We sell automation components under our own brand and have them made under contract. Customers who build assembly and packing machines need a compact pneumatic gripper with two parallel jaws for small parts.

1. Volume: 10,000 a year.
2. Grip of each jaw at 5 bar, measured 20 mm above the jaw's shoulder: 69 N closing and 102 N opening. The supply is 1.5 to 7 bar from the customer's valve.
3. Both jaws move together, at least 7 mm each. The gap between their posts is 18.5 to 19.5 mm closed and 33.5 to 35.5 mm open.
4. Workpieces weigh up to 0.7 kg, at 3 cycles a second.
5. Each jaw takes a static load of 382 N along its height.
6. At most 80 x 38 x 115 mm in any position, and 550 g without fingers.
7. Existing fingers fit posts of 10 x 12 mm, at least 25 mm tall, with two M5 threads 6 and 18 mm below the tip.
8. Existing machines hold it in three ways. Base: a 26 mm locating boss, under 2 mm high, and two M6 x 12 on the diagonal of 40 x 22 mm. Wide faces: two M6 x 10 in each, 36 mm apart and 30 mm up, which also pass M5 bolts right through. One narrow face: two M6 x 10, 22 mm apart and 36.5 mm up.
9. Two M5 air ports on the other narrow face, 20 mm apart across it, 9 and 24 mm up.
10. Our magnetic switches read both ends of travel: the 4 mm round type in the wide faces, and the square type in the narrow faces (T-groove, mouth 5.2 mm, 7.4 mm wide behind).
11. Indoor use, 5 to 60 °C, filtered air.
12. A fitter can change the seals with hand tools.

The maker is a general precision contractor with its own machining, grinding and assembly. Suppliers cover castings, mouldings, sheet metal, extrusions, powder metal, forgings, heat treatment and plating.

The designer's answer:

## What the brief turns into

Rated grip is asked both ways, so air must drive both strokes. If the weaker rod side closes the jaws, it must give 2 × 69 = 138 N before any loss, and the full side 2 × 102 = 204 N.

The strength case is 7 bar, where the opening grip rises to at least 102 × 7/5 = 143 N at each finger. That force acts 20 mm above the shoulder, well above any guide that fits below the posts, so the guide carries a tipping moment on every cycle. The workpiece itself is mild: two fingers at 69 N and friction 0.2 hold 27.6 N, four times the weight of 0.7 kg.

## Where the closing force goes

I assume 15 N of seal drag and greased friction of 0.1. A 25 mm bore with a 13.92 mm rod pulls 169 N at 5 bar, which leaves (169 − 15)/2 = 77 N for each jaw.

| Choice | Option | Closing force per jaw at 5 bar | Result |
|---|---|---|---|
| Bore | 20 mm, 10 mm rod | 118/2 = 59 N before drag | too small |
| | 25 mm | 77 N after drag | chosen |
| Drive | 45° wedge | 77 × 0.9/1.1 = 63 N | too small |
| | two bell cranks | about 73 N | chosen |
| Guide | plain slide, 26 mm long | 77/1.2 = 64 N | too small |
| | crossed rollers | little lost | chosen |

The plain slide loses because the finger pushes about 26.5 mm above the lever's tip. A 26 mm foot then presses at each end about as hard as the jaw grips, and both ends rub.

## One piston, two levers, one pin

The piston rises to open the jaws. Its rod carries a 4 mm cross pin, and two identical levers reach it from pivots 16 mm to either side. Their upright arms are also 16 mm, so force passes about one to one. A stroke of 7.7 mm swings each lever 13.5° to either side of upright and moves its jaw 2 × 16 × sin 13.5° = 7.49 mm. Leverage is least at mid stroke and 9% better at both ends.

Both levers share the pin inside the rod's 4.6 mm fork, so each 4 mm arm is halved to 1.9 mm there. The weakest section is near the root of a fork prong, where it is 1.9 × 2.7 mm. At 7 bar 177 N acts 2.5 mm further out, which is about 190 MPa. That is light for hardened 420 stainless, which yields above 1,000 MPa.

The 5 mm pivot pins take up to 290 N. The lever's boss fills 10.6 of the 11 mm slot, so the pin works in shear at about 7 MPa.

## A guide inside a 12 mm jaw

Each jaw runs on two rows of 3 mm rollers, crossed alternately in 90° vees. The stroke is short, so nothing needs to recirculate. Seven rollers take 21 mm of the 26 mm foot. The 5 mm left covers the 3.74 mm that a row rolls; eight rollers would leave 2 mm and skid.

At 7 bar the full push at its best leverage, without friction, puts 344/2 × 1.09 = 187 N on each finger. The moment is 187 × 26.9 = 5,030 N mm. When the rollers have bunched together, the end ones that share it are 15 mm apart in two rows, and each takes 5,030/15/2/cos 45° = 237 N. Over 1.4 mm of true line contact that is about 2,000 MPa. Hardened steel stands 4,000 MPa at rest; an aluminium body could not carry it. The vees therefore go into a separate hardened rail, screwed and dowelled on top.

The rail is 71 mm long, because the feet reach 35 mm from the middle when open. Its M4 screws have small 5.5 mm heads in 6.2 mm counterbores, which leave 1.2 mm of wall behind the raceways. A standard 7 mm head with the same clearance would leave under half that.

## A cylinder among switch grooves

The body is the cylinder. An extrusion gives all six switch grooves at once, and the thinnest wall between them and the pressurised bore is 1.8 mm, at the undercut round the lower airway. Hoop stress there is 0.7 × 12.95/1.8 = 5 MPa. The airways pass 0.95 mm from the round grooves, at 0.7 × 0.9/0.95 = 0.7 MPa. Hard anodising lets piston seal and rod run directly in the aluminium.

A ring magnet rides between the piston and an aluminium retainer. There are no cables in the gripper, only two M5 ports. A stroke takes 491 × 7.7 = 3.8 cm³ through 1.8 mm airways.

The lower airway would cut the piston seal as it goes in, so it opens into a 25.9 mm undercut with sloped sides.

## Both ends of the stroke

Closing ends with the piston on the cover's rim, which is notched. Without the notch, opening would start on only 131 mm² of piston, 66 N instead of 245 N.

Opening ends on a polyurethane bumper. The rod's nose then stands 1.45 mm below the floor of a pocket in the rail, which is room for the bumper to give.

## Pieces at 10,000 a year

| Piece | Material | Process, and what it asks |
|---|---|---|
| Body | aluminium 6063-T6 | extruded, sawn, bored, milled, hard anodised; grooves run full length |
| Rail | steel 16MnCr5 | milled, case hardened along the channel, ground, nickel plated; wheel run-outs in the vees |
| Jaw | bearing steel 100Cr6 | milled from bar, foot hardened, raceways ground, nickel plated |
| Lever | stainless 420 | metal injection moulded, hardened; draft on the boss, bore and slot ground |
| Pivot pin | stainless 420 | cut from wire, ends formed cold, hardened, ground, nitrided |
| Rod, piston, rear cover | aluminium 6061-T6 | turned, anodised; sealing diameters in one chucking |
| Magnet retainer | aluminium 6061-T6 | turned |
| Stop plate | stainless 304 | stamped; countersinks cut, as they lie too near the edge to coin |
| Bumper | TPU | injection moulded |
| Magnet washer | nitrile | die cut from sheet |

Rollers, seals, O-rings, magnet, circlip, cross pin, dowels and screws are bought. So are the two check valves packed with each gripper.

## Assembly from the base, the sides and the top

1. The rod seal goes into the body. The piston, magnet stack, bumper and rod are joined by one M5 screw and pushed in from the base, followed by cover and circlip.
2. The levers slide in from the sides over the cross pin. Pivot pins follow, each locked by an M3 set screw from above.
3. Each jaw enters the rail with its inner stop plate on. The rollers are pushed in from the end, and the outer plate shuts them in.
4. The rail is lowered over the lever tips with the jaws held shut, and screwed down.

Service starts with the hand releases in the air lines, as trapped air would shoot the cover out once the circlip is off. It then runs backwards with hexagon keys, a punch and circlip pliers. The rail and levers must come off before the piston can leave.

## Check against the brief

| Target | Verdict |
|---|---|
| 10,000 a year | processes suit it; not costed |
| 69 N closing, 102 N opening | about 73 and 108 N estimated; to be tested |
| 1.5 to 7 bar | 51 N of pull at 1.5 bar against 15 N drag; to be tested |
| 7 mm travel, gap limits | met at nominal sizes: 7.26 mm after 0.23 mm of play, gap 19.2 to 33.7 mm; the open gap has only 0.2 mm in hand, which a stroke 0.12 mm short uses up, so the tolerances must be added up before release and the bumper thinned if they take more; its give is to be tested |
| 0.7 kg, 3 cycles a second | holding met at 5 bar with friction 0.2, with about 30 m/s² left for the machine's moves, but not at 1.5 bar: the manual bars lifting 0.7 kg below 4 bar and calls for a pressure switch in the supply to enforce it. At 4 bar two fingers at (4 × 33.9 − 15)/2 × 73/77 = 57 N hold 22.8 N, 3.3 times the weight. The buyer has yet to agree to this limit; speed to be tested |
| 382 N on a jaw | met: 90 N on each of six rollers when they are centred, up to 150 N and about 1,600 MPa when they are not |
| 80 x 38 x 115 mm | met: 72.3 x 33.5 x 103 mm with jaws open |
| 550 g | met: about 470 g, though over my own aim of 428 g |
| Fingers, mounting, ports | met: posts 10 x 12 x 25.3 mm, M5 at 6 and 18 mm; base recess 26 mm wide, 2 mm deep; M6 threads and M5 ports at the brief's places and depths; 5.1 mm holes pass M5 bolts |
| Switches | grooves fit; switching points to be tested. Through-bolts block the T-grooves from 27.5 mm up, and the magnet's middle is at 27.1 mm when open, so a square switch may miss that end: the buyer must say whether round ones will do with that mounting |
| 5 to 60 °C | nitrile and polyurethane suit it; to be tested |
| Seals changed with hand tools | met, but the jaws must be held in the rail while it is off, or they slide out and shed their rollers |

Weak spots I accept:

- The 5.1 mm holes are tight for M5 bolts, but the M6 thread allows no more.
- The rail covers the tops of the switch grooves, and through-bolts cross the T-grooves at height 30, so switches go in from the base, before the gripper is bolted down on it.
- The raceways have no wipers.

Two I don't accept. The closing margin is thin and depends on grease; a dry mechanism would fall below 69 N. This stays open: if the grip test falls short, the rod must be thinner, as 12 mm would pull 189 N at 5 bar. And with the ports alone, grip is lost when the air is vented, and a falling workpiece can hurt someone. Each gripper therefore comes with two pilot-operated check valves, each with a hand release for the trapped air. The manual has the customer fit one in each air line, close to the port, with its pilot on the other line. Whether they open at 1.5 bar, and how long they hold the grip, must be tested before release. So must the pressure that their springs hold back: the grips above are for air at the ports, and if more than 0.25 bar is lost on the way, a 5 bar supply closes the jaws with less than 69 N. The valves and the pressure switch sit in the customer's lines and aren't in the model.

design.py (build123d, millimetres) builds the pieces and their assembly, and ends with product, the parts list, where each made piece names the folder of its shop programs. Its other words: bodies: what moves as one, the first standing still; joins: how the copies of a body hold; joints: a tree, each at 0 in the pose drawn; flexible: thin and springy; stops: copies that meet at the end of a range; loops: pins that close a linkage; order: each copy with the way it comes from, and how far; show: about six seconds of the product at work; stands: false if it is held, hung or bolted down; mounted: what a wall, door or bench holds; along: threaded on before the wire is fixed; carries: the load of its use; yearly: how many are made in a year; spec: the ratings, loads, sizes and flows of such a product; drives: what moves each axis; tools: tool points with their payload.

FILE: design.py
"""Pneumatic parallel gripper, 25 mm bore, double acting, with jaws on crossed rollers."""

from math import atan, cos, degrees, pi, radians, sin, sqrt, tan

from build123d import *


# Threads and drills
PITCH = {2: 0.4, 3: 0.5, 4: 0.7, 5: 0.8, 6: 1.0}  # ISO metric coarse
RUN_OUT = 2.5  # pitches drilled beyond a blind thread
MOUTH = 0.2  # chamfer at a thread's mouth
LEAD_IN = 0.3
DRILL_POINT = 140
SEAL_RAMP, SEAL_RAMP_L = 0.25, 0.7  # lead-in that a seal passes

# Body
BODY_W, BODY_T, BODY_H = 52, 33.5, 64
BODY_CORNER, BODY_EDGE = 1, 0.2
ROUND_GROOVE_D, ROUND_GROOVE_MOUTH = 4.3, 3.2  # for 4 mm round cylinder switches
ROUND_GROOVE_X, ROUND_GROOVE_Y = 9.5, 14
GROOVE_LIP = 0.5
T_MOUTH = 5.2  # for square cylinder switches
T_NECK, T_WIDTH, T_DEPTH, T_CORNER = 3.5, 7.4, 11, 0.5
SLOT_W, SLOT_Z, SLOT_EDGE = 11, 47, 0.4
MOUNT_M, MOUNT_DEPTH = 6, 10  # M6 mounting threads
FACE_HOLE_X, FACE_HOLE_Z = 18, 30
FACE_HOLE_CORE = 5.1  # passes an M5 bolt, within the 6H core limit of M6
SIDE_HOLE_Y, SIDE_HOLE_Z = 11, 36.5
BASE_HOLE_X, BASE_HOLE_Y, BASE_DEPTH = 20, 11, 12
PORT_M, PORT_Y, OPEN_PORT_Z, CLOSE_PORT_Z = 5, 10, 9, 24  # M5 x 0.8 air ports
PORT_DEPTH, AIRWAY_D, AIRWAY_DEPTH = 5, 1.8, 20.5

# Cylinder
BORE, ROD_BORE, STROKE = 25, 14, 7.7
RECESS_D, RECESS_H = 26, 2  # locating recess, 26 +0.05/0
RECESS_BORED = RECESS_D + 0.04  # hard anodising closes it by 0.025
BORE_RAMP, BACK_RAMP = 20, 30  # degrees of the cones that lead the seals into the bore and out of it
UNDERCUT_D, UNDERCUT_W = 25.9, 2  # keeps the lower airway's edge off the piston seal as it goes in
CLIP_GROOVE_D, CLIP_GROOVE_W, CLIP_T = 27.2, 1.4, 1.2  # DIN 472 for a 26 bore, 1.3 H13 wide once anodised
CLIP_ID, CLIP_OFFSET, CLIP_LUG_R, CLIP_EYE_D, CLIP_EYE_AT, CLIP_GAP = 23, 0.6, 2.2, 2, 10.6, 28
SEAL_DEPTH, SEAL_GROOVE_W = 3.1, 2.6  # grooves of piston seal and rod seal, from the face they slide on: 10% squeeze
SEAL_H, SEAL_W, SEAL_WAIST = 3.45, 2.25, 0.3  # their free section
ROD_SEAL_LAND = 2.5
SLIP = 0.06  # taken off a spigot

# Rear cover
COVER_FLANGE, COVER_PLUG, COVER_H = 0.5, 4.8, 7  # heights from its outer face
COVER_PLAY = 0.25  # it can be pushed this much deeper, onto its cone, while the circlip snaps in
COVER_RING_ID, COVER_CORD = 22, 1.5
COVER_GROOVE_D, COVER_GROOVE_AT, COVER_GROOVE_W = 22.6, 2.1, 2
COVER_RIM_D, COVER_DISH_D, COVER_FLOOR = 22, 18, 3
NOTCH_W, NOTCH_DEPTH = 4, 1.5  # lets air under the seated piston

# Piston stack
PISTON_D, PISTON_H = 24.8, 6
MAGNET_D, MAGNET_ID, MAGNET_H = 21, 14, 4
WASHER_T, WASHER_SQUEEZE = 1.5, 0.3
HUB_D = 13.8
HUB_H = MAGNET_H + WASHER_T - WASHER_SQUEEZE
RETAINER_H = 3.5
SPIGOT_BORE, SPIGOT_IN, SPIGOT_ROOM = 10, 4, 4.3
SPIGOT_RING_ID, SPIGOT_CORD = 8, 1
SPIGOT_GROOVE_D, SPIGOT_GROOVE_W, SPIGOT_LAND = 8.4, 1.4, 1.3
PISTON_L = PISTON_H + HUB_H + RETAINER_H + SPIGOT_IN
SPIGOT_GROOVE_AT = PISTON_L - SPIGOT_LAND - SPIGOT_GROOVE_W
PISTON_M, PISTON_SCREW_L, PISTON_HOLE, PISTON_CBORE_D, PISTON_CBORE_H = 5, 20, 5.5, 9, 7.5
BUMPER_D, BUMPER_H = 18.5, 3
VENT_W, VENT_DEPTH = 2, 0.6  # lets air inside the seated bumper

# Levers
PIVOT_X, PIVOT_Z, PIVOT_D, PIVOT_L = 16, 55.2, 5, 33.3
PIVOT_PLAY, PIVOT_EDGE = 0.03, 0.1
LEVER_ARM, LEVER_T, LEVER_HUB_R = 16, 4, 5.5
HUB_FROM, HUB_ARC = -93, 107  # degrees of the hub between the two arms' flanks
LEVER_BOSS_D, LEVER_BOSS_W, BOSS_DRAFT = 8.5, 10.6, 1
LEVER_REACH, LEVER_ARM_W, LEVER_LAP_AT, LEVER_LAP_T = 18, 9, 11, 1.9  # forked arm
LEVER_SLOT_AT = PIVOT_X - 1  # the ground flanks run past the cross pin's deepest place
LEVER_CROOK, LEVER_CORNER = 2, 0.8
TIP_D, TIP_NECK, TIP_CROWN, TIP_BLEND = 5.5, 3.4, 2, 1.6
LEVER_PLAY, TIP_PLAY = 0.05, 0.15  # of the ground slot and of the moulded tip
SWING = degrees(atan(STROKE / 2 / PIVOT_X))  # to each side of upright
JAW_STROKE = 2 * LEVER_ARM * sin(radians(SWING))
SET_M, SET_L, SET_Y = 3, 5, 11

# Heights in the cylinder, jaws closed
COVER_Z = RECESS_H + CLIP_T
RAMP_TAPER, BACK_TAPER = 2 * tan(radians(BORE_RAMP)), 2 * tan(radians(BACK_RAMP))
RAMP_Z = COVER_Z + COVER_FLANGE + COVER_PLAY - (RECESS_BORED - RECESS_D + SLIP) / RAMP_TAPER
PISTON_Z = COVER_Z + COVER_H
RETAINER_Z = PISTON_Z + PISTON_H + HUB_H
ROD_Z = RETAINER_Z + RETAINER_H
BORE_END = ROD_Z + BUMPER_H + STROKE
ROD_SEAL_Z = BORE_END + ROD_SEAL_LAND
CROSS_PIN_Z = PIVOT_Z - STROKE / 2

# Rod
ROD_D, ROD_NECK_D, ROD_THREAD = ROD_BORE - 0.08, 13, 10
ROD_GROOVE_D = ROD_D + 2 * SEAL_DEPTH
CROSS_PIN_D, CROSS_PIN_L, PRESS = 4, 12, 0.02
ROD_PIN_AT = CROSS_PIN_Z - ROD_Z
FORK_W, FORK_DEPTH, FORK_NOSE = 4.6, 12, 4.5
ROD_L = ROD_PIN_AT + FORK_NOSE

# Rail, heights from its underside
RAIL_L, RAIL_W, RAIL_H, RAIL_CORNER, RAIL_EDGE = 71, 33, 10.5, 0.6, 0.35
CHANNEL_W, CHANNEL_FLOOR = 13.6, 5
CHANNEL_EDGE = 0.5  # along its lips and round both ends, where it leads the rollers in
RELIEF_W, RELIEF_H = 13, 0.3  # between the pads underneath
RACE_Y, RACE_H, RACE_ROOT = 6.2, 8, 0.5  # middle of a roller row
RACE_RELIEF_W, RAIL_RELIEF_Y = 1, 8.2  # round-bottomed run-out for the grinding wheel
WINDOW_L, WINDOW_W = 16, 6
ROD_ROOM = 1  # pocket that takes the rod's nose and the levers' forks while the bumper gives
RAIL_M, RAIL_SCREW_X, RAIL_SCREW_Y = 4, 22, 12.5
RAIL_HOLE, RAIL_CBORE_D, RAIL_CBORE_H, RAIL_CBORE_EDGE = 4.3, 6.2, 4.3, 0.5  # small heads leave a wall of 1.2 behind the raceways
RAIL_SCREW_L, RAIL_THREAD = 14, 9.5
DOWEL_D, DOWEL_L, DOWEL_Y, DOWEL_IN = 3, 8, 11.8, 5  # one in each cheek of the lever slot, over 1.5 d from every edge
DOWEL_SEAT = 6  # depth in the body
DOWEL_PLAY, DOWEL_ROOM = 0.04, 4  # in the rail

# Rollers
ROLLER_D, ROLLER_L, ROLLER_EDGE, ROLLERS = 3, 2.8, 0.35, 7
ROLLER_PITCH = 3.75  # uncaged: the gaps add up to more than the half stroke that a row rolls
RACE_PLAY = 0.004  # taken up by rollers graded in steps of 0.002
RACE_SQUARE = ROLLER_D + RACE_PLAY
RACE_TIP = RACE_SQUARE / sqrt(2)
RACE_Z = BODY_H + RACE_H

# Jaws, from the middle of the post and the underside of the foot
HEIGHT, GAP_CLOSED = 103, 19  # the gap's limits are 18.5 to 19.5 closed and 33.5 to 35.5 open
POST_FIT = 0.03  # the plated posts are 10 and 12, +0/-0.05
POST_T, JAW_W = 10 - POST_FIT, 12 - POST_FIT
POST_H, POST_ROOT, JAW_EDGE = 25.3, 0.5, 0.3
FOOT_L, FOOT_BEVEL, FOOT_LIFT = 26, 0.5, 0.3
JAW_X = (GAP_CLOSED + POST_T) / 2
JAW_Z = BODY_H + CHANNEL_FLOOR + FOOT_LIFT
JAW_H = HEIGHT - JAW_Z
FOOT_H = JAW_H - POST_H
JAW_RACE_H = RACE_Z - JAW_Z
JAW_RELIEF_Y = 4  # run-out for the grinding wheel
FINGER_M, FINGER_FIRST, FINGER_PITCH = 5, 6, 12  # M5 finger threads
SOCKET_X = PIVOT_X - JAW_STROKE / 2 - JAW_X
SOCKET_L, SOCKET_W, SOCKET_DEPTH, SOCKET_CORNER = TIP_D + TIP_PLAY, 6.2, 5.5, 1.1
GRIP_REACH = 20

# Stop plates, from the height of the raceways
PLATE_T, PLATE_W, PLATE_TOP, PLATE_CORNER = 1.2, 11.8, 5.3, 0.6
PLATE_EAR, PLATE_BOTTOM = 7.9, 2.4
PLATE_M, PLATE_SCREW_Y, PLATE_SCREW_H, PLATE_SINK_D = 2, 3, 2.6, 4.2
PLATE_HOLE = 2.6  # ISO 273 for M2
PLATE_SCREW_L, PLATE_THREAD = 4, 4
PLATE_HEAD_D, RECESS_SPAN, RECESS_WING, RECESS_DEPTH = 4, 2.4, 0.5, 1.2  # JIS B 1111 M2

# Socket screws: head diameter and key of the small-head M4, ISO 4762 M5 and ISO 4026 M3
CAP_HEAD = {4: (5.5, 3), 5: (8.5, 4)}
SOCKET_MOUTH = 1.2  # countersink of a hexagon socket, in keys
SET_KEY = 1.5

# Ratings
RATED_BAR, MOST_BAR, CYCLES_A_SECOND, GUIDE_LOAD = 5, 7, 3, 382
OPENING_FORCE, CLOSING_FORCE, JAW_TRAVEL = 102, 69, 7  # of one jaw
PAYLOAD_KG, GRAMS = 0.7, 428
PUSH = pi / 4 * BORE**2 * RATED_BAR / 10
PULL = pi / 4 * (BORE**2 - ROD_D**2) * RATED_BAR / 10

# Hole patterns
SIDES = (1, -1)
RAIL_SCREWS = [(i * RAIL_SCREW_X, j * RAIL_SCREW_Y) for i in SIDES for j in (i, -i)]
DOWELS = [(0, j * DOWEL_Y) for j in SIDES]
SET_SCREWS = [(i * PIVOT_X, i * SET_Y) for i in SIDES]
BASE_HOLES = [(i * BASE_HOLE_X, i * BASE_HOLE_Y, 0) for i in SIDES]
SIDE_HOLES = [(-BODY_W / 2, j * SIDE_HOLE_Y, SIDE_HOLE_Z) for j in SIDES]
PORTS = [(BODY_W / 2, -PORT_Y, OPEN_PORT_Z), (BODY_W / 2, PORT_Y, CLOSE_PORT_Z)]
FACE_HOLES = {j: [(i * FACE_HOLE_X, j * BODY_T / 2, FACE_HOLE_Z) for i in SIDES] for j in SIDES}
PIVOT_HOLES = {j: [(i * PIVOT_X, j * BODY_T / 2, PIVOT_Z) for i in SIDES] for j in SIDES}
FINGER_HOLES = {i: [(i * POST_T / 2, 0, JAW_H - FINGER_FIRST - k * FINGER_PITCH) for k in range(2)] for i in SIDES}
PLATE_HOLES = {i: [(i * FOOT_L / 2, j * PLATE_SCREW_Y, JAW_RACE_H + PLATE_SCREW_H) for j in SIDES] for i in SIDES}

ON = (Align.CENTER, Align.CENTER, Align.MIN)
UNDER = (Align.CENTER, Align.CENTER, Align.MAX)


def at_height(points, z):
    return [(x, y, z) for x, y in points]


def end_plane(side, length, y, z):
    """On the right or left end of a piece of that length, looking outward."""
    return Plane((side * length / 2, y, z), (0, side, 0), (side, 0, 0))


def point_length(d):
    return d / 2 / tan(radians(DRILL_POINT / 2))


def drilled_holes(points, outward, d, depth, mouth=0, point=True):
    """Holes in the part being built, with a chamfered mouth and the drill's point."""
    with Locations(*[Plane(p, z_dir=outward).location for p in points]):
        Cylinder(d / 2, depth, align=UNDER, mode=Mode.SUBTRACT)
        if mouth:
            Cone(d / 2, d / 2 + mouth, mouth, align=UNDER, mode=Mode.SUBTRACT)
        if point:
            with Locations((0, 0, -depth)):
                Cone(0, d / 2, point_length(d), align=UNDER, mode=Mode.SUBTRACT)


def tapped_holes(points, outward, size, depth, blind=True):
    """Threads at their major diameter, with the tap drill's run-out below."""
    drilled_holes(points, outward, size, depth, MOUTH, point=False)
    if blind:
        drilled_holes(points, outward, size - PITCH[size], depth + RUN_OUT * PITCH[size])


def ring_section(inner_d, outer_d, z, height):
    """Half section of a ring or a ring groove about Z."""
    with BuildSketch(Plane.XZ) as section:
        with Locations((inner_d / 2, z)):
            Rectangle((outer_d - inner_d) / 2, height, align=Align.MIN)
    return section.sketch


def turned_section(profile):
    """Half section of a turned shape from its (diameter, height) corners."""
    with BuildSketch(Plane.XZ) as section:
        Polygon((0, profile[0][1]), *[(d / 2, z) for d, z in profile], (0, profile[-1][1]), align=None)
    return section.sketch


def flare(plane, width, height, size, corner, rotation=0):
    """Chamfers the mouth of a rectangular opening in the part being built."""
    with BuildSketch(plane) as mouth:
        RectangleRounded(width + 2 * size, height + 2 * size, corner + size, rotation=rotation)
    extrude(mouth.sketch, -size, taper=45, mode=Mode.SUBTRACT)


def body_section():
    """The extruded profile, with its six switch grooves."""
    with BuildSketch() as section:
        RectangleRounded(BODY_W, BODY_T, BODY_CORNER)
        with GridLocations(2 * ROUND_GROOVE_X, 2 * ROUND_GROOVE_Y, 2, 2):
            Circle(ROUND_GROOVE_D / 2, mode=Mode.SUBTRACT)
        with GridLocations(2 * ROUND_GROOVE_X, BODY_T, 2, 2):
            Rectangle(ROUND_GROOVE_MOUTH, BODY_T - 2 * ROUND_GROOVE_Y, mode=Mode.SUBTRACT)
        lips = section.vertices().filter_by(lambda v: abs(abs(abs(v.X) - ROUND_GROOVE_X) - ROUND_GROOVE_MOUTH / 2) < 0.01)
        fillet(lips, GROOVE_LIP)
        with GridLocations(BODY_W - T_NECK, 0, 2, 1):
            Rectangle(T_NECK, T_MOUTH, mode=Mode.SUBTRACT)
        with GridLocations(BODY_W - T_NECK - T_DEPTH, 0, 2, 1):
            Rectangle(T_DEPTH - T_NECK, T_WIDTH, mode=Mode.SUBTRACT)
        fillet(section.vertices().filter_by_position(Axis.Y, -T_WIDTH, T_WIDTH), T_CORNER)
    return section.sketch


CYLINDER_PROFILE = [
    (RECESS_BORED + 2 * LEAD_IN, 0), (RECESS_BORED, LEAD_IN), (RECESS_BORED, RAMP_Z),
    (BORE, RAMP_Z + (RECESS_BORED - BORE) / RAMP_TAPER), (BORE, BORE_END),
    (ROD_BORE + 2 * LEAD_IN, BORE_END), (ROD_BORE, BORE_END + LEAD_IN), (ROD_BORE, BODY_H),
]


def undercut_profile(start_d=BORE):
    """The groove that the lower airway opens into, with its two cones drawn from start_d."""
    low, high, rise = OPEN_PORT_Z - UNDERCUT_W / 2, OPEN_PORT_Z + UNDERCUT_W / 2, UNDERCUT_D - start_d
    return [(start_d, low - rise / BACK_TAPER), (UNDERCUT_D, low), (UNDERCUT_D, high), (start_d, high + rise / RAMP_TAPER)]


def make_body():
    with BuildPart() as body:
        extrude(body_section(), BODY_H)
        ends = body.edges().group_by(Axis.Z)
        chamfer(ends[0] + ends[-1], BODY_EDGE)
        # Cylinder, undercut, circlip groove and rod seal groove
        revolve(turned_section(CYLINDER_PROFILE), Axis.Z, mode=Mode.SUBTRACT)
        revolve(turned_section(undercut_profile()), Axis.Z, mode=Mode.SUBTRACT)
        revolve(ring_section(BORE, CLIP_GROOVE_D, COVER_Z - CLIP_T, CLIP_GROOVE_W), Axis.Z, mode=Mode.SUBTRACT)
        revolve(ring_section(ROD_D, ROD_GROOVE_D, ROD_SEAL_Z, SEAL_GROOVE_W), Axis.Z, mode=Mode.SUBTRACT)
        # Lever slot, chamfered where the levers go in
        with Locations((0, 0, SLOT_Z)):
            Box(BODY_W, SLOT_W, BODY_H - SLOT_Z, align=ON, mode=Mode.SUBTRACT)
        for i in SIDES:
            flare(end_plane(i, BODY_W, 0, BODY_H), SLOT_W, 2 * (BODY_H - SLOT_Z), SLOT_EDGE, LEAD_IN)
        # Wide faces: pivot holes, and mounting threads whose cores pass M5 bolts
        for j in SIDES:
            drilled_holes(PIVOT_HOLES[j], (0, j, 0), PIVOT_D, BODY_T / 2, PIVOT_EDGE, point=False)
            tapped_holes(FACE_HOLES[j], (0, j, 0), MOUNT_M, MOUNT_DEPTH, blind=False)
        drilled_holes(FACE_HOLES[1], (0, 1, 0), FACE_HOLE_CORE, BODY_T, point=False)
        # Mounting threads of the base and the narrow face
        tapped_holes(BASE_HOLES, (0, 0, -1), MOUNT_M, BASE_DEPTH)
        tapped_holes(SIDE_HOLES, (-1, 0, 0), MOUNT_M, MOUNT_DEPTH)
        # Ports and their airways to the two ends of the bore
        tapped_holes(PORTS, (1, 0, 0), PORT_M, PORT_DEPTH)
        drilled_holes(PORTS, (1, 0, 0), AIRWAY_D, AIRWAY_DEPTH)
        # Top face: rail screws, dowels and the pivots' set screws
        tapped_holes(at_height(RAIL_SCREWS, BODY_H), (0, 0, 1), RAIL_M, RAIL_THREAD)
        drilled_holes(at_height(DOWELS, BODY_H), (0, 0, 1), DOWEL_D - PRESS, DOWEL_SEAT, LEAD_IN)
        tapped_holes(at_height(SET_SCREWS, BODY_H), (0, 0, 1), SET_M, BODY_H - PIVOT_Z, blind=False)
    return body.part


COVER_CONE = COVER_FLANGE + (RECESS_D - BORE) / RAMP_TAPER
COVER_PROFILE = [
    (RECESS_D - SLIP - 2 * MOUTH, 0), (RECESS_D - SLIP, MOUTH), (RECESS_D - SLIP, COVER_FLANGE),
    (BORE - SLIP, COVER_CONE), (BORE - SLIP, COVER_PLUG - LEAD_IN), (BORE - SLIP - 2 * LEAD_IN, COVER_PLUG),
    (COVER_RIM_D, COVER_PLUG), (COVER_RIM_D, COVER_H - LEAD_IN), (COVER_RIM_D - 2 * LEAD_IN, COVER_H),
]


def make_rear_cover():
    with BuildPart() as cover:
        revolve(turned_section(COVER_PROFILE), Axis.Z)
        revolve(ring_section(COVER_GROOVE_D, BORE, COVER_GROOVE_AT, COVER_GROOVE_W), Axis.Z, mode=Mode.SUBTRACT)
        with Locations((0, 0, COVER_H)):
            Hole(COVER_DISH_D / 2, COVER_H - COVER_FLOOR)
            Box(BORE, NOTCH_W, NOTCH_DEPTH, align=UNDER, mode=Mode.SUBTRACT)
    return cover.part


PISTON_PROFILE = [
    (PISTON_D - 2 * LEAD_IN, 0), (PISTON_D, LEAD_IN), (PISTON_D, PISTON_H - SEAL_RAMP_L), (PISTON_D - 2 * SEAL_RAMP, PISTON_H),
    (HUB_D, PISTON_H), (HUB_D, PISTON_H + HUB_H - LEAD_IN), (HUB_D - 2 * LEAD_IN, PISTON_H + HUB_H),
    (SPIGOT_BORE - SLIP, PISTON_H + HUB_H), (SPIGOT_BORE - SLIP, PISTON_L - SEAL_RAMP_L), (SPIGOT_BORE - SLIP - 2 * SEAL_RAMP, PISTON_L),
]
PISTON_GROOVE_AT = (PISTON_H - SEAL_GROOVE_W) / 2


def make_piston():
    with BuildPart() as piston:
        revolve(turned_section(PISTON_PROFILE), Axis.Z)
        revolve(ring_section(BORE - 2 * SEAL_DEPTH, BORE, PISTON_GROOVE_AT, SEAL_GROOVE_W), Axis.Z, mode=Mode.SUBTRACT)
        revolve(ring_section(SPIGOT_GROOVE_D, SPIGOT_BORE, SPIGOT_GROOVE_AT, SPIGOT_GROOVE_W), Axis.Z, mode=Mode.SUBTRACT)
        Hole(PISTON_HOLE / 2)
        drilled_holes([(0, 0, 0)], (0, 0, -1), PISTON_CBORE_D, PISTON_CBORE_H, LEAD_IN, point=False)
    return piston.part


def make_magnet_washer():
    with BuildPart() as washer:
        Cylinder(MAGNET_D / 2, WASHER_T, align=ON)
        Hole(MAGNET_ID / 2)
    return washer.part


def make_magnet_retainer():
    with BuildPart() as retainer:
        Cylinder(MAGNET_D / 2, RETAINER_H, align=ON)
        Hole(SPIGOT_BORE / 2)
        chamfer(retainer.edges().filter_by(GeomType.CIRCLE), LEAD_IN)
    return retainer.part


def make_bumper():
    with BuildPart() as bumper:
        Cylinder(BUMPER_D / 2, BUMPER_H, align=ON)
        Hole(ROD_NECK_D / 2)
        # A vent across each face, so that it goes on either way up
        with Locations((0, 0, 0), Location((0, 0, BUMPER_H), (0, 0, 90))):
            Box(BORE, VENT_W, 2 * VENT_DEPTH, rotation=(0, 0, 45), mode=Mode.SUBTRACT)
    return bumper.part


ROD_PROFILE = [
    (ROD_NECK_D - 2 * MOUTH, 0), (ROD_NECK_D, MOUTH), (ROD_NECK_D, BUMPER_H), (ROD_D, BUMPER_H),
    (ROD_D, ROD_L - 2 * SEAL_RAMP_L), (ROD_D - 4 * SEAL_RAMP, ROD_L),
]
ROD_SOCKET_PROFILE = [(SPIGOT_BORE + 2 * SEAL_RAMP, 0), (SPIGOT_BORE, SEAL_RAMP_L), (SPIGOT_BORE, SPIGOT_ROOM)]


def make_rod():
    with BuildPart() as rod:
        revolve(turned_section(ROD_PROFILE), Axis.Z)
        revolve(turned_section(ROD_SOCKET_PROFILE), Axis.Z, mode=Mode.SUBTRACT)
        tapped_holes([(0, 0, SPIGOT_ROOM)], (0, 0, -1), PISTON_M, ROD_THREAD)
        # Fork and cross pin hole
        with Locations((0, 0, ROD_L)):
            Box(ROD_BORE, FORK_W, FORK_DEPTH, align=UNDER, mode=Mode.SUBTRACT)
        with BuildSketch(Plane.YZ):
            with Locations((0, ROD_L)):
                RegularPolygon(FORK_W / 2 + LEAD_IN, 4)
        extrude(amount=ROD_BORE / 2, both=True, mode=Mode.SUBTRACT)
        drilled_holes([(0, ROD_BORE / 2, ROD_PIN_AT)], (0, 1, 0), CROSS_PIN_D - PRESS, ROD_BORE, 2 * LEAD_IN, point=False)
    return rod.part


def lever_outline(stock=0):
    """The bell crank at mid stroke, about its pivot; stock is left in the slot for grinding."""
    half = LEVER_ARM_W / 2
    neck_h = LEVER_ARM - sqrt(TIP_D**2 - TIP_NECK**2) / 2
    with BuildSketch() as outline:
        with BuildLine():
            hub = CenterArc((0, 0), LEVER_HUB_R, HUB_FROM, HUB_ARC)
            Polyline(hub @ 1, (TIP_NECK / 2, neck_h), (0, LEVER_ARM), (-TIP_NECK / 2, neck_h), (-half, half),
                     (-LEVER_REACH, half), (-LEVER_REACH, -half), hub @ 0)
        make_face()
        with Locations((0, LEVER_ARM)):
            Circle(TIP_D / 2)
        with Locations((0, LEVER_ARM + TIP_CROWN)):
            Rectangle(2 * TIP_D, TIP_D, align=(Align.CENTER, Align.MIN), mode=Mode.SUBTRACT)
        fillet(outline.vertices().filter_by_position(Axis.Y, neck_h - 1, neck_h + 1), TIP_BLEND)
        fillet(outline.vertices().sort_by_distance((-half, half))[0], LEVER_CROOK)
        fillet(outline.vertices().group_by(Axis.X)[0], LEVER_CORNER)
        with Locations((-LEVER_REACH, 0)):
            SlotCenterToCenter(2 * (LEVER_REACH - LEVER_SLOT_AT), CROSS_PIN_D + LEVER_PLAY - 2 * stock, mode=Mode.SUBTRACT)
        chamfer(outline.vertices().sort_by_distance((-LEVER_REACH, 0))[:2], LEAD_IN + stock)
    return outline.sketch


def make_lever(stock=0):
    end_d = LEVER_BOSS_D - LEVER_BOSS_W * tan(radians(BOSS_DRAFT))
    boss = [(end_d, LEVER_BOSS_W / 2 - LEAD_IN), (end_d - 2 * LEAD_IN, LEVER_BOSS_W / 2)]
    with BuildPart() as lever:
        extrude(lever_outline(stock), LEVER_T / 2, both=True)
        revolve(turned_section([*[(d, -z) for d, z in reversed(boss)], (LEVER_BOSS_D, 0), *boss]), Axis.Z)
        for j in SIDES:
            drilled_holes([(0, 0, j * LEVER_BOSS_W / 2)], (0, 0, j), PIVOT_D - 2 * stock, LEVER_BOSS_W, LEAD_IN + stock, point=False)
        # Half lap, where the two levers cross on one pin
        with BuildSketch(Plane.XZ):
            with Locations((-LEVER_LAP_AT, LEVER_LAP_T - LEVER_T / 2)):
                RectangleRounded(LEVER_REACH, LEVER_T, LEVER_CORNER, align=(Align.MAX, Align.MIN))
        extrude(amount=LEVER_ARM_W, both=True, mode=Mode.SUBTRACT)
    return lever.part


def make_pivot_pin():
    with BuildPart() as pin:
        Cylinder((PIVOT_D - PIVOT_PLAY) / 2, PIVOT_L, align=ON)
        chamfer(pin.edges().filter_by(GeomType.CIRCLE), LEAD_IN)
    return pin.part


def make_rail():
    with BuildPart() as rail:
        with BuildSketch():
            RectangleRounded(RAIL_L, RAIL_W, RAIL_CORNER)
        extrude(amount=RAIL_H)
        rims = rail.edges().group_by(Axis.Z)
        chamfer(rims[0] + rims[-1], RAIL_EDGE)
        # Channel, and the relief between the two ground pads underneath
        with Locations((0, 0, CHANNEL_FLOOR)):
            Box(RAIL_L, CHANNEL_W, RAIL_H, align=ON, mode=Mode.SUBTRACT)
        with BuildSketch(Plane.YZ):
            with Locations(*[(j * CHANNEL_W / 2, RAIL_H) for j in SIDES]):
                RegularPolygon(CHANNEL_EDGE, 4)
        extrude(amount=RAIL_L / 2, both=True, mode=Mode.SUBTRACT)
        Box(RAIL_L, RELIEF_W, RELIEF_H, align=ON, mode=Mode.SUBTRACT)
        # Raceways, with a relief at the root
        with BuildSketch(Plane.YZ):
            with Locations(*[(j * RACE_Y, RACE_H) for j in SIDES]):
                RectangleRounded(RACE_SQUARE, RACE_SQUARE, RACE_ROOT, rotation=45)
            with Locations((0, RACE_H)):
                SlotOverall(2 * RAIL_RELIEF_Y, RACE_RELIEF_W)
        extrude(amount=RAIL_L / 2, both=True, mode=Mode.SUBTRACT)
        # Lead-ins at the ends of channel and raceways
        for i in SIDES:
            flare(end_plane(i, RAIL_L, 0, RAIL_H), CHANNEL_W, 2 * (RAIL_H - CHANNEL_FLOOR), CHANNEL_EDGE, RACE_ROOT)
            for j in SIDES:
                flare(end_plane(i, RAIL_L, j * RACE_Y, RACE_H), RACE_SQUARE, RACE_SQUARE, CHANNEL_EDGE, RACE_ROOT, 45)
        # Windows for the levers
        with BuildSketch():
            with GridLocations(2 * PIVOT_X, 0, 2, 1):
                SlotOverall(WINDOW_L, WINDOW_W)
        extrude(amount=CHANNEL_FLOOR, mode=Mode.SUBTRACT)
        chamfer(rail.edges(Select.LAST).group_by(Axis.Z)[0], LEAD_IN)
        # Pocket over the rod
        drilled_holes([(0, 0, 0)], (0, 0, -1), ROD_BORE, ROD_ROOM, point=False)
        # Screws and dowels
        drilled_holes(at_height(RAIL_SCREWS, RAIL_H), (0, 0, 1), RAIL_HOLE, RAIL_H, point=False)
        drilled_holes(at_height(RAIL_SCREWS, RAIL_H), (0, 0, 1), RAIL_CBORE_D, RAIL_CBORE_H, RAIL_CBORE_EDGE, point=False)
        drilled_holes(at_height(DOWELS, 0), (0, 0, -1), DOWEL_D + DOWEL_PLAY, DOWEL_ROOM, LEAD_IN)
    return rail.part


def jaw_outline(root=POST_ROOT):
    """The inverted T, seen from the front."""
    with BuildSketch(Plane.XZ) as outline:
        Rectangle(FOOT_L, FOOT_H, align=(Align.CENTER, Align.MIN))
        chamfer(outline.vertices().group_by(Axis.Y)[-1], FOOT_BEVEL)
        Rectangle(POST_T, JAW_H, align=(Align.CENTER, Align.MIN))
        chamfer(outline.vertices().group_by(Axis.Y)[-1], JAW_EDGE)
        fillet(outline.vertices().sort_by_distance((0, FOOT_H))[:2], root)
    return outline.sketch


def make_jaw():
    with BuildPart() as jaw:
        extrude(jaw_outline(), JAW_W / 2, both=True)
        flanks = jaw.edges().group_by(Axis.Y)
        chamfer(flanks[0] + flanks[-1], JAW_EDGE)
        # Raceways, with a relief at the root
        with BuildSketch(Plane.YZ):
            with Locations(*[(j * RACE_Y, JAW_RACE_H) for j in SIDES]):
                Rectangle(RACE_SQUARE, RACE_SQUARE, rotation=45)
                SlotOverall(2 * (RACE_Y - JAW_RELIEF_Y), RACE_RELIEF_W)
        extrude(amount=FOOT_L / 2, both=True, mode=Mode.SUBTRACT)
        # Lead-ins at the outer end, where the rollers are loaded
        for j in SIDES:
            flare(end_plane(1, FOOT_L, j * RACE_Y, JAW_RACE_H), RACE_SQUARE, RACE_SQUARE, LEAD_IN, RACE_ROOT, 45)
        # Socket for the lever's tip
        with BuildSketch():
            with Locations((SOCKET_X, 0)):
                RectangleRounded(SOCKET_L, SOCKET_W, SOCKET_CORNER)
        extrude(amount=SOCKET_DEPTH, mode=Mode.SUBTRACT)
        chamfer(jaw.edges(Select.LAST).group_by(Axis.Z)[0], LEAD_IN)
        # Threads for the fingers and the stop plates
        for i in SIDES:
            tapped_holes(FINGER_HOLES[i], (i, 0, 0), FINGER_M, POST_T, blind=False)
            tapped_holes(PLATE_HOLES[i], (i, 0, 0), PLATE_M, PLATE_THREAD)
    return jaw.part


PLATE_HALF = [(PLATE_EAR - PLATE_BOTTOM, -PLATE_BOTTOM), (PLATE_EAR, 0), (PLATE_W / 2, PLATE_EAR - PLATE_W / 2), (PLATE_W / 2, PLATE_TOP)]
PLATE_OUTLINE = PLATE_HALF + [(-x, y) for x, y in reversed(PLATE_HALF)]
PLATE_SCREWS = [(j * PLATE_SCREW_Y, PLATE_SCREW_H) for j in SIDES]


def make_stop_plate():
    with BuildPart() as plate:
        with BuildSketch() as outline:
            Polygon(*PLATE_OUTLINE, align=None)
            fillet(outline.vertices(), PLATE_CORNER)
        extrude(amount=PLATE_T)
        with Locations(*at_height(PLATE_SCREWS, PLATE_T)):
            CounterSinkHole(PLATE_HOLE / 2, PLATE_SINK_D / 2, counter_sink_angle=90)
    return plate.part


# Bought parts


def make_roller():
    with BuildPart() as roller:
        Cylinder(ROLLER_D / 2, ROLLER_L)
        fillet(roller.edges().filter_by(GeomType.CIRCLE), ROLLER_EDGE)
    return roller.part


def make_magnet():
    with BuildPart() as magnet:
        Cylinder(MAGNET_D / 2, MAGNET_H, align=ON)
        Hole(MAGNET_ID / 2)
    return magnet.part


def make_seal(mean_d):
    """Double-acting pneumatic seal of waisted section, in its free size."""
    with BuildPart() as seal:
        with BuildSketch(Plane.XZ):
            with Locations((mean_d / 2, 0)):
                SlotOverall(SEAL_H, SEAL_W)
                with GridLocations(0, SEAL_W + 2 * SEAL_WAIST, 1, 2):
                    Circle(2 * SEAL_WAIST, mode=Mode.SUBTRACT)
        revolve(axis=Axis.Z)
    return seal.part


def make_o_ring(bore, cord):
    with BuildPart() as ring:
        Torus((bore + cord) / 2, cord / 2)
    return ring.part


def make_circlip():
    eyes = [(j * CLIP_EYE_AT * sin(radians(CLIP_GAP)), CLIP_EYE_AT * cos(radians(CLIP_GAP))) for j in SIDES]
    with BuildPart() as clip:
        with BuildSketch():
            Circle(CLIP_GROOVE_D / 2)
            with Locations((0, CLIP_OFFSET)):
                Circle(CLIP_ID / 2, mode=Mode.SUBTRACT)
            Polygon((0, 0), *[(2 * x, 2 * y) for x, y in eyes], align=None, mode=Mode.SUBTRACT)
            with Locations(*eyes):
                Circle(CLIP_LUG_R)
                Circle(CLIP_EYE_D / 2, mode=Mode.SUBTRACT)
        extrude(amount=CLIP_T)
    return clip.part


def make_dowel(d, length):
    with BuildPart() as dowel:
        Cylinder(d / 2, length, align=ON)
        chamfer(dowel.edges().filter_by(GeomType.CIRCLE), d / 10)
    return dowel.part


def make_cap_screw(size, length):
    head, key = CAP_HEAD[size]
    with BuildPart() as screw:
        Cylinder(head / 2, size, align=ON)
        Cylinder(size / 2, length, align=UNDER)
        ends = screw.edges().filter_by(GeomType.CIRCLE).sort_by(Axis.Z)
        chamfer(ends[0], size / 10)
        fillet(screw.edges().sort_by(Axis.Z)[-1], size / 10)
        with BuildSketch(Plane.XY.offset(size)):
            RegularPolygon(key / 2, 6, major_radius=False)
        extrude(amount=-0.55 * size, mode=Mode.SUBTRACT)
        with Locations((0, 0, size)):
            CounterSinkHole(key / 4, SOCKET_MOUTH * key / 2, size / 2, 120)
    return screw.part


def make_set_screw():
    with BuildPart() as screw:
        Cylinder(SET_M / 2, SET_L, align=UNDER)
        chamfer(screw.edges().sort_by(Axis.Z)[0], LEAD_IN)
        with BuildSketch():
            RegularPolygon(SET_KEY / 2, 6, major_radius=False)
        extrude(amount=-SET_KEY, mode=Mode.SUBTRACT)
    return screw.part


PLATE_HEAD_RIM = (PLATE_SINK_D - PLATE_HEAD_D) / 2
PLATE_HEAD_H = (PLATE_SINK_D - PLATE_M) / 2


def make_plate_screw():
    profile = [(PLATE_M - 2 * MOUTH, -PLATE_SCREW_L), (PLATE_M, MOUTH - PLATE_SCREW_L), (PLATE_M, -PLATE_HEAD_H),
               (PLATE_HEAD_D, -PLATE_HEAD_RIM), (PLATE_HEAD_D, 0)]
    with BuildPart() as screw:
        revolve(turned_section(profile), Axis.Z)
        # Cross recess
        with BuildSketch(Plane.XZ, Plane.YZ):
            Polygon((-RECESS_SPAN / 2, 0), (-RECESS_WING, -RECESS_DEPTH), (RECESS_WING, -RECESS_DEPTH), (RECESS_SPAN / 2, 0), align=None)
        extrude(amount=RECESS_WING / 2, both=True, mode=Mode.SUBTRACT)
    return screw.part

if __name__ == "__main__":
    lever, pivot_pin, jaw, plate, roller = make_lever(), make_pivot_pin(), make_jaw(), make_stop_plate(), make_roller()
    plate_screw, set_screw = make_plate_screw(), make_set_screw()
    rail_screw, dowel = make_cap_screw(RAIL_M, RAIL_SCREW_L), make_dowel(DOWEL_D, DOWEL_L)

    # The left half is the right half turned about the bore
    halves = [Rot(0, 0, 0), Rot(0, 0, 180)]
    plates = [half * Plane((JAW_X + i * FOOT_L / 2, 0, RACE_Z), (0, i, 0), (i, 0, 0)).location for half in halves for i in (-1, 1)]
    rollers = [half * Location((JAW_X + (k - (ROLLERS - 1) / 2) * ROLLER_PITCH, j * RACE_Y, RACE_Z), (45 * j * (-1) ** k, 0, 0))
               for half in halves for k in range(ROLLERS) for j in SIDES]

    assembly = Compound(children=[
        Location((0, 0, 0)) * make_body(),  # Body-1
        Location((0, 0, ROD_SEAL_Z + SEAL_GROOVE_W / 2)) * make_seal(ROD_D + SEAL_DEPTH),  # Rod seal-1
        Location((0, 0, COVER_Z)) * make_rear_cover(),  # Rear cover-1
        Location((0, 0, COVER_Z + COVER_GROOVE_AT + COVER_GROOVE_W / 2)) * make_o_ring(COVER_RING_ID, COVER_CORD),  # Cover O-ring-1
        Location((0, 0, RECESS_H)) * make_circlip(),  # Circlip-1
        Location((0, 0, PISTON_Z)) * make_piston(),  # Piston-1
        Location((0, 0, PISTON_Z + PISTON_H / 2)) * make_seal(BORE - SEAL_DEPTH),  # Piston seal-1
        Location((0, 0, PISTON_Z + PISTON_H - WASHER_SQUEEZE / 2)) * make_magnet_washer(),  # Magnet washer-1
        Location((0, 0, RETAINER_Z - MAGNET_H)) * make_magnet(),  # Magnet-1
        Location((0, 0, RETAINER_Z)) * make_magnet_retainer(),  # Magnet retainer-1
        Location((0, 0, PISTON_Z + SPIGOT_GROOVE_AT + SPIGOT_GROOVE_W / 2)) * make_o_ring(SPIGOT_RING_ID, SPIGOT_CORD),  # Spigot O-ring-1
        Location((0, 0, ROD_Z)) * make_bumper(),  # Bumper-1
        Location((0, 0, ROD_Z)) * make_rod(),  # Rod-1
        Location((0, 0, PISTON_Z + PISTON_CBORE_H), (180, 0, 0)) * make_cap_screw(PISTON_M, PISTON_SCREW_L),  # Piston screw-1
        Location((0, CROSS_PIN_L / 2, CROSS_PIN_Z), (90, 0, 0)) * make_dowel(CROSS_PIN_D, CROSS_PIN_L),  # Cross pin-1
        *[half * Location((PIVOT_X, 0, PIVOT_Z), (90, 0, SWING)) * lever for half in halves],  # Lever
        *[half * Location((PIVOT_X, PIVOT_L / 2, PIVOT_Z), (90, 0, 0)) * pivot_pin for half in halves],  # Pivot pin
        *[Location(p) * set_screw for p in at_height(SET_SCREWS, PIVOT_Z + (PIVOT_D - PIVOT_PLAY) / 2 + SET_L)],  # Set screw
        *[Location(p) * dowel for p in at_height(DOWELS, BODY_H - DOWEL_IN)],  # Dowel
        Location((0, 0, BODY_H)) * make_rail(),  # Rail-1
        *[Location(p) * rail_screw for p in at_height(RAIL_SCREWS, BODY_H + RAIL_H - RAIL_CBORE_H)],  # Rail screw
        *[half * Location((JAW_X, 0, JAW_Z)) * jaw for half in halves],  # Jaw
        *[place * roller for place in rollers],  # Roller
        *[place * plate for place in plates],  # Stop plate
        *[place * Location(p) * plate_screw for place in plates for p in at_height(PLATE_SCREWS, PLATE_T)],  # Plate screw
    ])


def copies(piece, count, group=0):
    """Names of one group of so many copies."""
    return [f"{piece}-{group * count + k + 1}" for k in range(count)]


def put(names, way, travel):
    return {"put": [names] if isinstance(names, str) else names, "from": way, "travel": travel}


UP, DOWN = [0, 0, 1], [0, 0, -1]
HANDS = [(0, 1, "right"), (1, -1, "left")]


def jaw_steps(n, i, hand):
    """A jaw goes into the rail with its inner plate on. A nest holds it by the post, level with the raceways and flush with the
    rail's end; a plunger pushes both rows of rollers, stacked crosswise in square sleeves, through the lead-ins. The outer plate follows."""
    outside, inside = [i, 0, 0], [-i, 0, 0]
    return [
        {"group": f"{hand} jaw", "steps": [
            {"put": [f"Jaw-{n + 1}"]},
            put(f"Stop plate-{2 * n + 1}", inside, 10),
            put(copies("Plate screw", 2, 2 * n), inside, 10)]},
        put(f"@{hand} jaw", outside, 45),
        put(copies("Roller", 2 * ROLLERS, n), outside, 40),
        put(f"Stop plate-{2 * n + 2}", outside, 15),
        put(copies("Plate screw", 2, 2 * n + 1), outside, 15),
    ]


product = {
    "name": "Pneumatic parallel gripper, 25 mm bore, roller guided",
    "yearly": 10000,
    "pieces": {
        "Body": {"folder": "body", "material": "aluminium 6063-T6", "finish": "#e0e2e0 anodised aluminium"},
        "Rail": {"folder": "rail", "material": "case-hardening steel 16MnCr5", "finish": "#b8a898 nickel"},
        "Jaw": {"folder": "jaw", "material": "bearing steel 100Cr6", "finish": "#b8a898 nickel"},
        "Stop plate": {"folder": "stop_plate", "material": "stainless steel 304", "finish": "stainless steel"},
        "Lever": {"folder": "lever", "material": "stainless steel 420", "finish": "stainless steel"},
        "Pivot pin": {"folder": "pivot_pin", "material": "stainless steel 420", "finish": "blackened steel"},
        "Rod": {"folder": "rod", "material": "aluminium 6061-T6", "finish": "anodised aluminium"},
        "Piston": {"folder": "piston", "material": "aluminium 6061-T6", "finish": "anodised aluminium"},
        "Magnet retainer": {"folder": "magnet_retainer", "material": "aluminium 6061-T6", "finish": "aluminium"},
        "Rear cover": {"folder": "rear_cover", "material": "aluminium 6061-T6", "finish": "anodised aluminium"},
        "Bumper": {"folder": "bumper", "material": "TPU", "finish": "#d9b45a plastic"},
        "Magnet washer": {"folder": "magnet_washer", "material": "rubber NBR", "finish": "black rubber"},
        "Magnet": {"bought": "NdFeB ring magnet 21 x 14 x 4, axially magnetised", "material": "neodymium magnet", "finish": "nickel", "grams": 5.8},
        "Piston seal": {"bought": "NBR pneumatic piston seal 25 x 19 x 2.25", "material": "rubber NBR", "finish": "black rubber"},
        "Rod seal": {"bought": "NBR pneumatic rod seal 14 x 20 x 2.25", "material": "rubber NBR", "finish": "black rubber"},
        "Cover O-ring": {"bought": f"ORING {COVER_RING_ID}x{COVER_CORD}", "material": "rubber NBR"},
        "Spigot O-ring": {"bought": f"ORING {SPIGOT_RING_ID}x{SPIGOT_CORD}", "material": "rubber NBR"},
        "Circlip": {"bought": "internal circlip DIN 472 26 x 1.2", "material": "spring steel", "finish": "blackened steel", "flexible": True},
        "Roller": {"bought": "graded cylindrical bearing roller 3 x 2.8, hardened", "material": "bearing steel 100Cr6", "finish": "steel"},
        "Cross pin": {"bought": "hardened dowel pin ISO 8734 4 x 12", "material": "bearing steel 100Cr6", "finish": "steel"},
        "Dowel": {"bought": f"ISO2338 {DOWEL_D}x{DOWEL_L}"},
        "Piston screw": {"bought": f"ISO4762 M{PISTON_M}x{PISTON_SCREW_L}"},
        "Rail screw": {"bought": f"small-head socket cap screw M{RAIL_M} x {RAIL_SCREW_L}, head {CAP_HEAD[RAIL_M][0]}",
                       "material": "alloy steel 42CrMo4", "finish": "#c4b7a2 nickel",
                       "threads": [{"male": True, "d": RAIL_M, "pitch": PITCH[RAIL_M], "from": [0, 0, 0], "to": [0, 0, -RAIL_SCREW_L]}]},
        "Set screw": {"bought": f"ISO4026 M{SET_M}x{SET_L}"},
        "Plate screw": {"bought": "cross-recessed countersunk screw JIS B 1111 M2 x 4", "material": "stainless steel 304", "finish": "stainless steel",
                        "threads": [{"male": True, "d": PLATE_M, "pitch": PITCH[PLATE_M], "from": [0, 0, -PLATE_HEAD_H], "to": [0, 0, -PLATE_SCREW_L]}]},
    },
    "bodies": {
        "body": ["Body-1"],
        "piston": ["Piston-1", "Piston seal-1", "Magnet washer-1", "Magnet-1", "Magnet retainer-1", "Spigot O-ring-1",
                   "Bumper-1", "Rod-1", "Piston screw-1", "Cross pin-1"],
        **{f"{hand} lever": [f"Lever-{n + 1}"] for n, i, hand in HANDS},
        **{f"{hand} jaw": [f"Jaw-{n + 1}", *copies("Stop plate", 2, n), *copies("Plate screw", 4, n), *copies("Roller", 2 * ROLLERS, n)] for n, i, hand in HANDS},
    },
    "joins": [
        ["Cross pin-1", "Rod-1", "press"],
        *[[name, "Body-1", "press"] for name in copies("Dowel", 2)],
        ["Piston screw-1", "Rod-1", "glue"],
        *[[name, "Body-1", "glue"] for name in copies("Set screw", 2) + copies("Rail screw", 4)],
        *[[name, f"Jaw-{n + 1}", "glue"] for n, i, hand in HANDS for name in copies("Plate screw", 4, n)],
    ],
    "joints": [
        {"name": "piston", "type": "slide", "on": "body", "moves": "piston", "at": [0, 0, PISTON_Z], "axis": UP, "range": [0, STROKE]},
        *[{"name": f"{hand} lever", "type": "hinge", "on": "body", "moves": f"{hand} lever", "at": [i * PIVOT_X, 0, PIVOT_Z],
           "axis": [0, i, 0], "range": [0, 2 * SWING]} for n, i, hand in HANDS],
        *[{"name": f"{hand} jaw", "type": "slide", "on": "body", "moves": f"{hand} jaw", "at": [i * JAW_X, 0, RACE_Z],
           "axis": [i, 0, 0], "range": [0, JAW_STROKE]} for n, i, hand in HANDS],
    ],
    "loops": [
        *[{"between": [f"{hand} lever", "piston"], "type": "slot", "at": [0, 0, CROSS_PIN_Z], "axis": [0, 1, 0],
           "along": [i * cos(radians(SWING)), 0, sin(radians(SWING))]} for n, i, hand in HANDS],
        *[{"between": [f"{hand} jaw", f"{hand} lever"], "type": "slot", "axis": [0, 1, 0], "along": UP,
           "at": [i * (JAW_X + SOCKET_X), 0, PIVOT_Z + LEVER_ARM * cos(radians(SWING))]} for n, i, hand in HANDS],
    ],
    "stops": [
        {"joint": "piston", "at": 0, "between": ["Piston-1", "Rear cover-1"]},
        {"joint": "piston", "at": STROKE, "between": ["Bumper-1", "Body-1"]},
    ],
    # Supply: air at 1.5 to 7 bar from an outside 5/2 valve; the lower port opens the jaws, the upper closes them.
    # There are no electrics: the switches that sense the magnet are sold separately.
    # The forces are those of opening; closing gives 169 N and 237 N
    "drives": [{"joint": "piston", "by": ["Body-1", "Piston-1"], "rated": round(PUSH),
                "peak": round(PUSH * MOST_BAR / RATED_BAR), "speed": round(2 * STROKE * CYCLES_A_SECOND), "brake": False}],
    "tools": [{"on": "Jaw-1", "at": [GAP_CLOSED / 2, 0, HEIGHT - POST_H + GRIP_REACH], "payload_kg": PAYLOAD_KG}],
    "order": [
        {"put": ["Body-1"]},
        put("Rod seal-1", DOWN, 45),  # folded to pass the rod hole
        {"group": "piston", "steps": [
            {"put": ["Piston-1"]},
            put("Piston seal-1", UP, 20),
            put("Magnet washer-1", UP, 20),
            put("Magnet-1", UP, 20),
            put("Magnet retainer-1", UP, 15),
            put("Spigot O-ring-1", UP, 10),
            {"group": "rod", "steps": [{"put": ["Rod-1"]}, put("Cross pin-1", [0, 1, 0], 20), put("Bumper-1", DOWN, 10)]},
            put("@rod", UP, 15),
            put("Piston screw-1", DOWN, 35)]},  # 3 N m
        put("@piston", DOWN, 65),  # greased, with a filler in the fork to spare the rod seal
        {"group": "cover", "steps": [{"put": ["Rear cover-1"]}, put("Cover O-ring-1", UP, 10)]},
        put("@cover", DOWN, 20),
        put("Circlip-1", DOWN, 10),  # closed with pliers on its way in
        *[put(f"Lever-{n + 1}", [i * cos(radians(SWING)), 0, sin(radians(SWING))], 35) for n, i, hand in HANDS],
        put(copies("Pivot pin", 2), [0, -1, 0], 40),
        put(copies("Set screw", 2), UP, 15),
        put(copies("Dowel", 2), UP, 15),
        {"group": "guide", "steps": [{"put": ["Rail-1"]}, *[step for hand in HANDS for step in jaw_steps(*hand)]]},
        put("@guide", UP, 20),  # carried in its nest, which holds both jaws shut until the levers' tips are in their sockets
        put(copies("Rail screw", 4), UP, 50),  # 2 N m
    ],
    "show": [
        {"move": {"piston": STROKE}, "seconds": 1.2},
        {"move": {"piston": STROKE / 3}, "seconds": 0.9},
        {"move": {"piston": STROKE / 3}, "seconds": 0.8},
        {"move": {"piston": STROKE}, "seconds": 0.7},
        {"move": {"piston": 0}, "seconds": 1.0},
        {"move": {"piston": STROKE}, "seconds": 0.6},
        {"move": {"piston": 0}, "seconds": 0.6},
    ],
    "stands": False,
    "mounted": ["Body-1"],
    "carries": [{"on": ["Jaw-1"], "newtons": GUIDE_LOAD}],
    "spec": {
        "size": [RAIL_L, BODY_T, HEIGHT],
        "grams": GRAMS,
        "mates": [["Body-1", "M5"], ["Body-1", "M6"], ["Body-1", "holes 36"], ["Body-1", "holes 22"], ["Jaw-1", "M5"], ["Jaw-1", "holes 12"]],
        # Each jaw has half of the piston's force; pins, slots, sockets and raceways run in grease
        "work": [{"drive": "piston", "by": "fluid", "out": f"{hand} jaw", "travel": JAW_TRAVEL, "newtons": grip, "rated": round(force / 2)}
                 for n, i, hand in HANDS for grip, force in ((OPENING_FORCE, PUSH), (CLOSING_FORCE, PULL))],
        "loads": [{"in": "Body-1", "bar": MOST_BAR},
                  *[{"on": f"Jaw-{n + 1}", "newtons": round(OPENING_FORCE * MOST_BAR / RATED_BAR), "way": [-i, 0, 0],
                     "at": [i * (JAW_X + POST_T / 2), 0, HEIGHT - POST_H + GRIP_REACH]} for n, i, hand in HANDS]],
        "flows": [{"of": "air", "bar": MOST_BAR, "in": [x - 1, y, z], "out": [0, y / PORT_Y * (BORE + COVER_RIM_D) / 4, z], "bore": 1.2} for x, y, z in PORTS],
    },
}
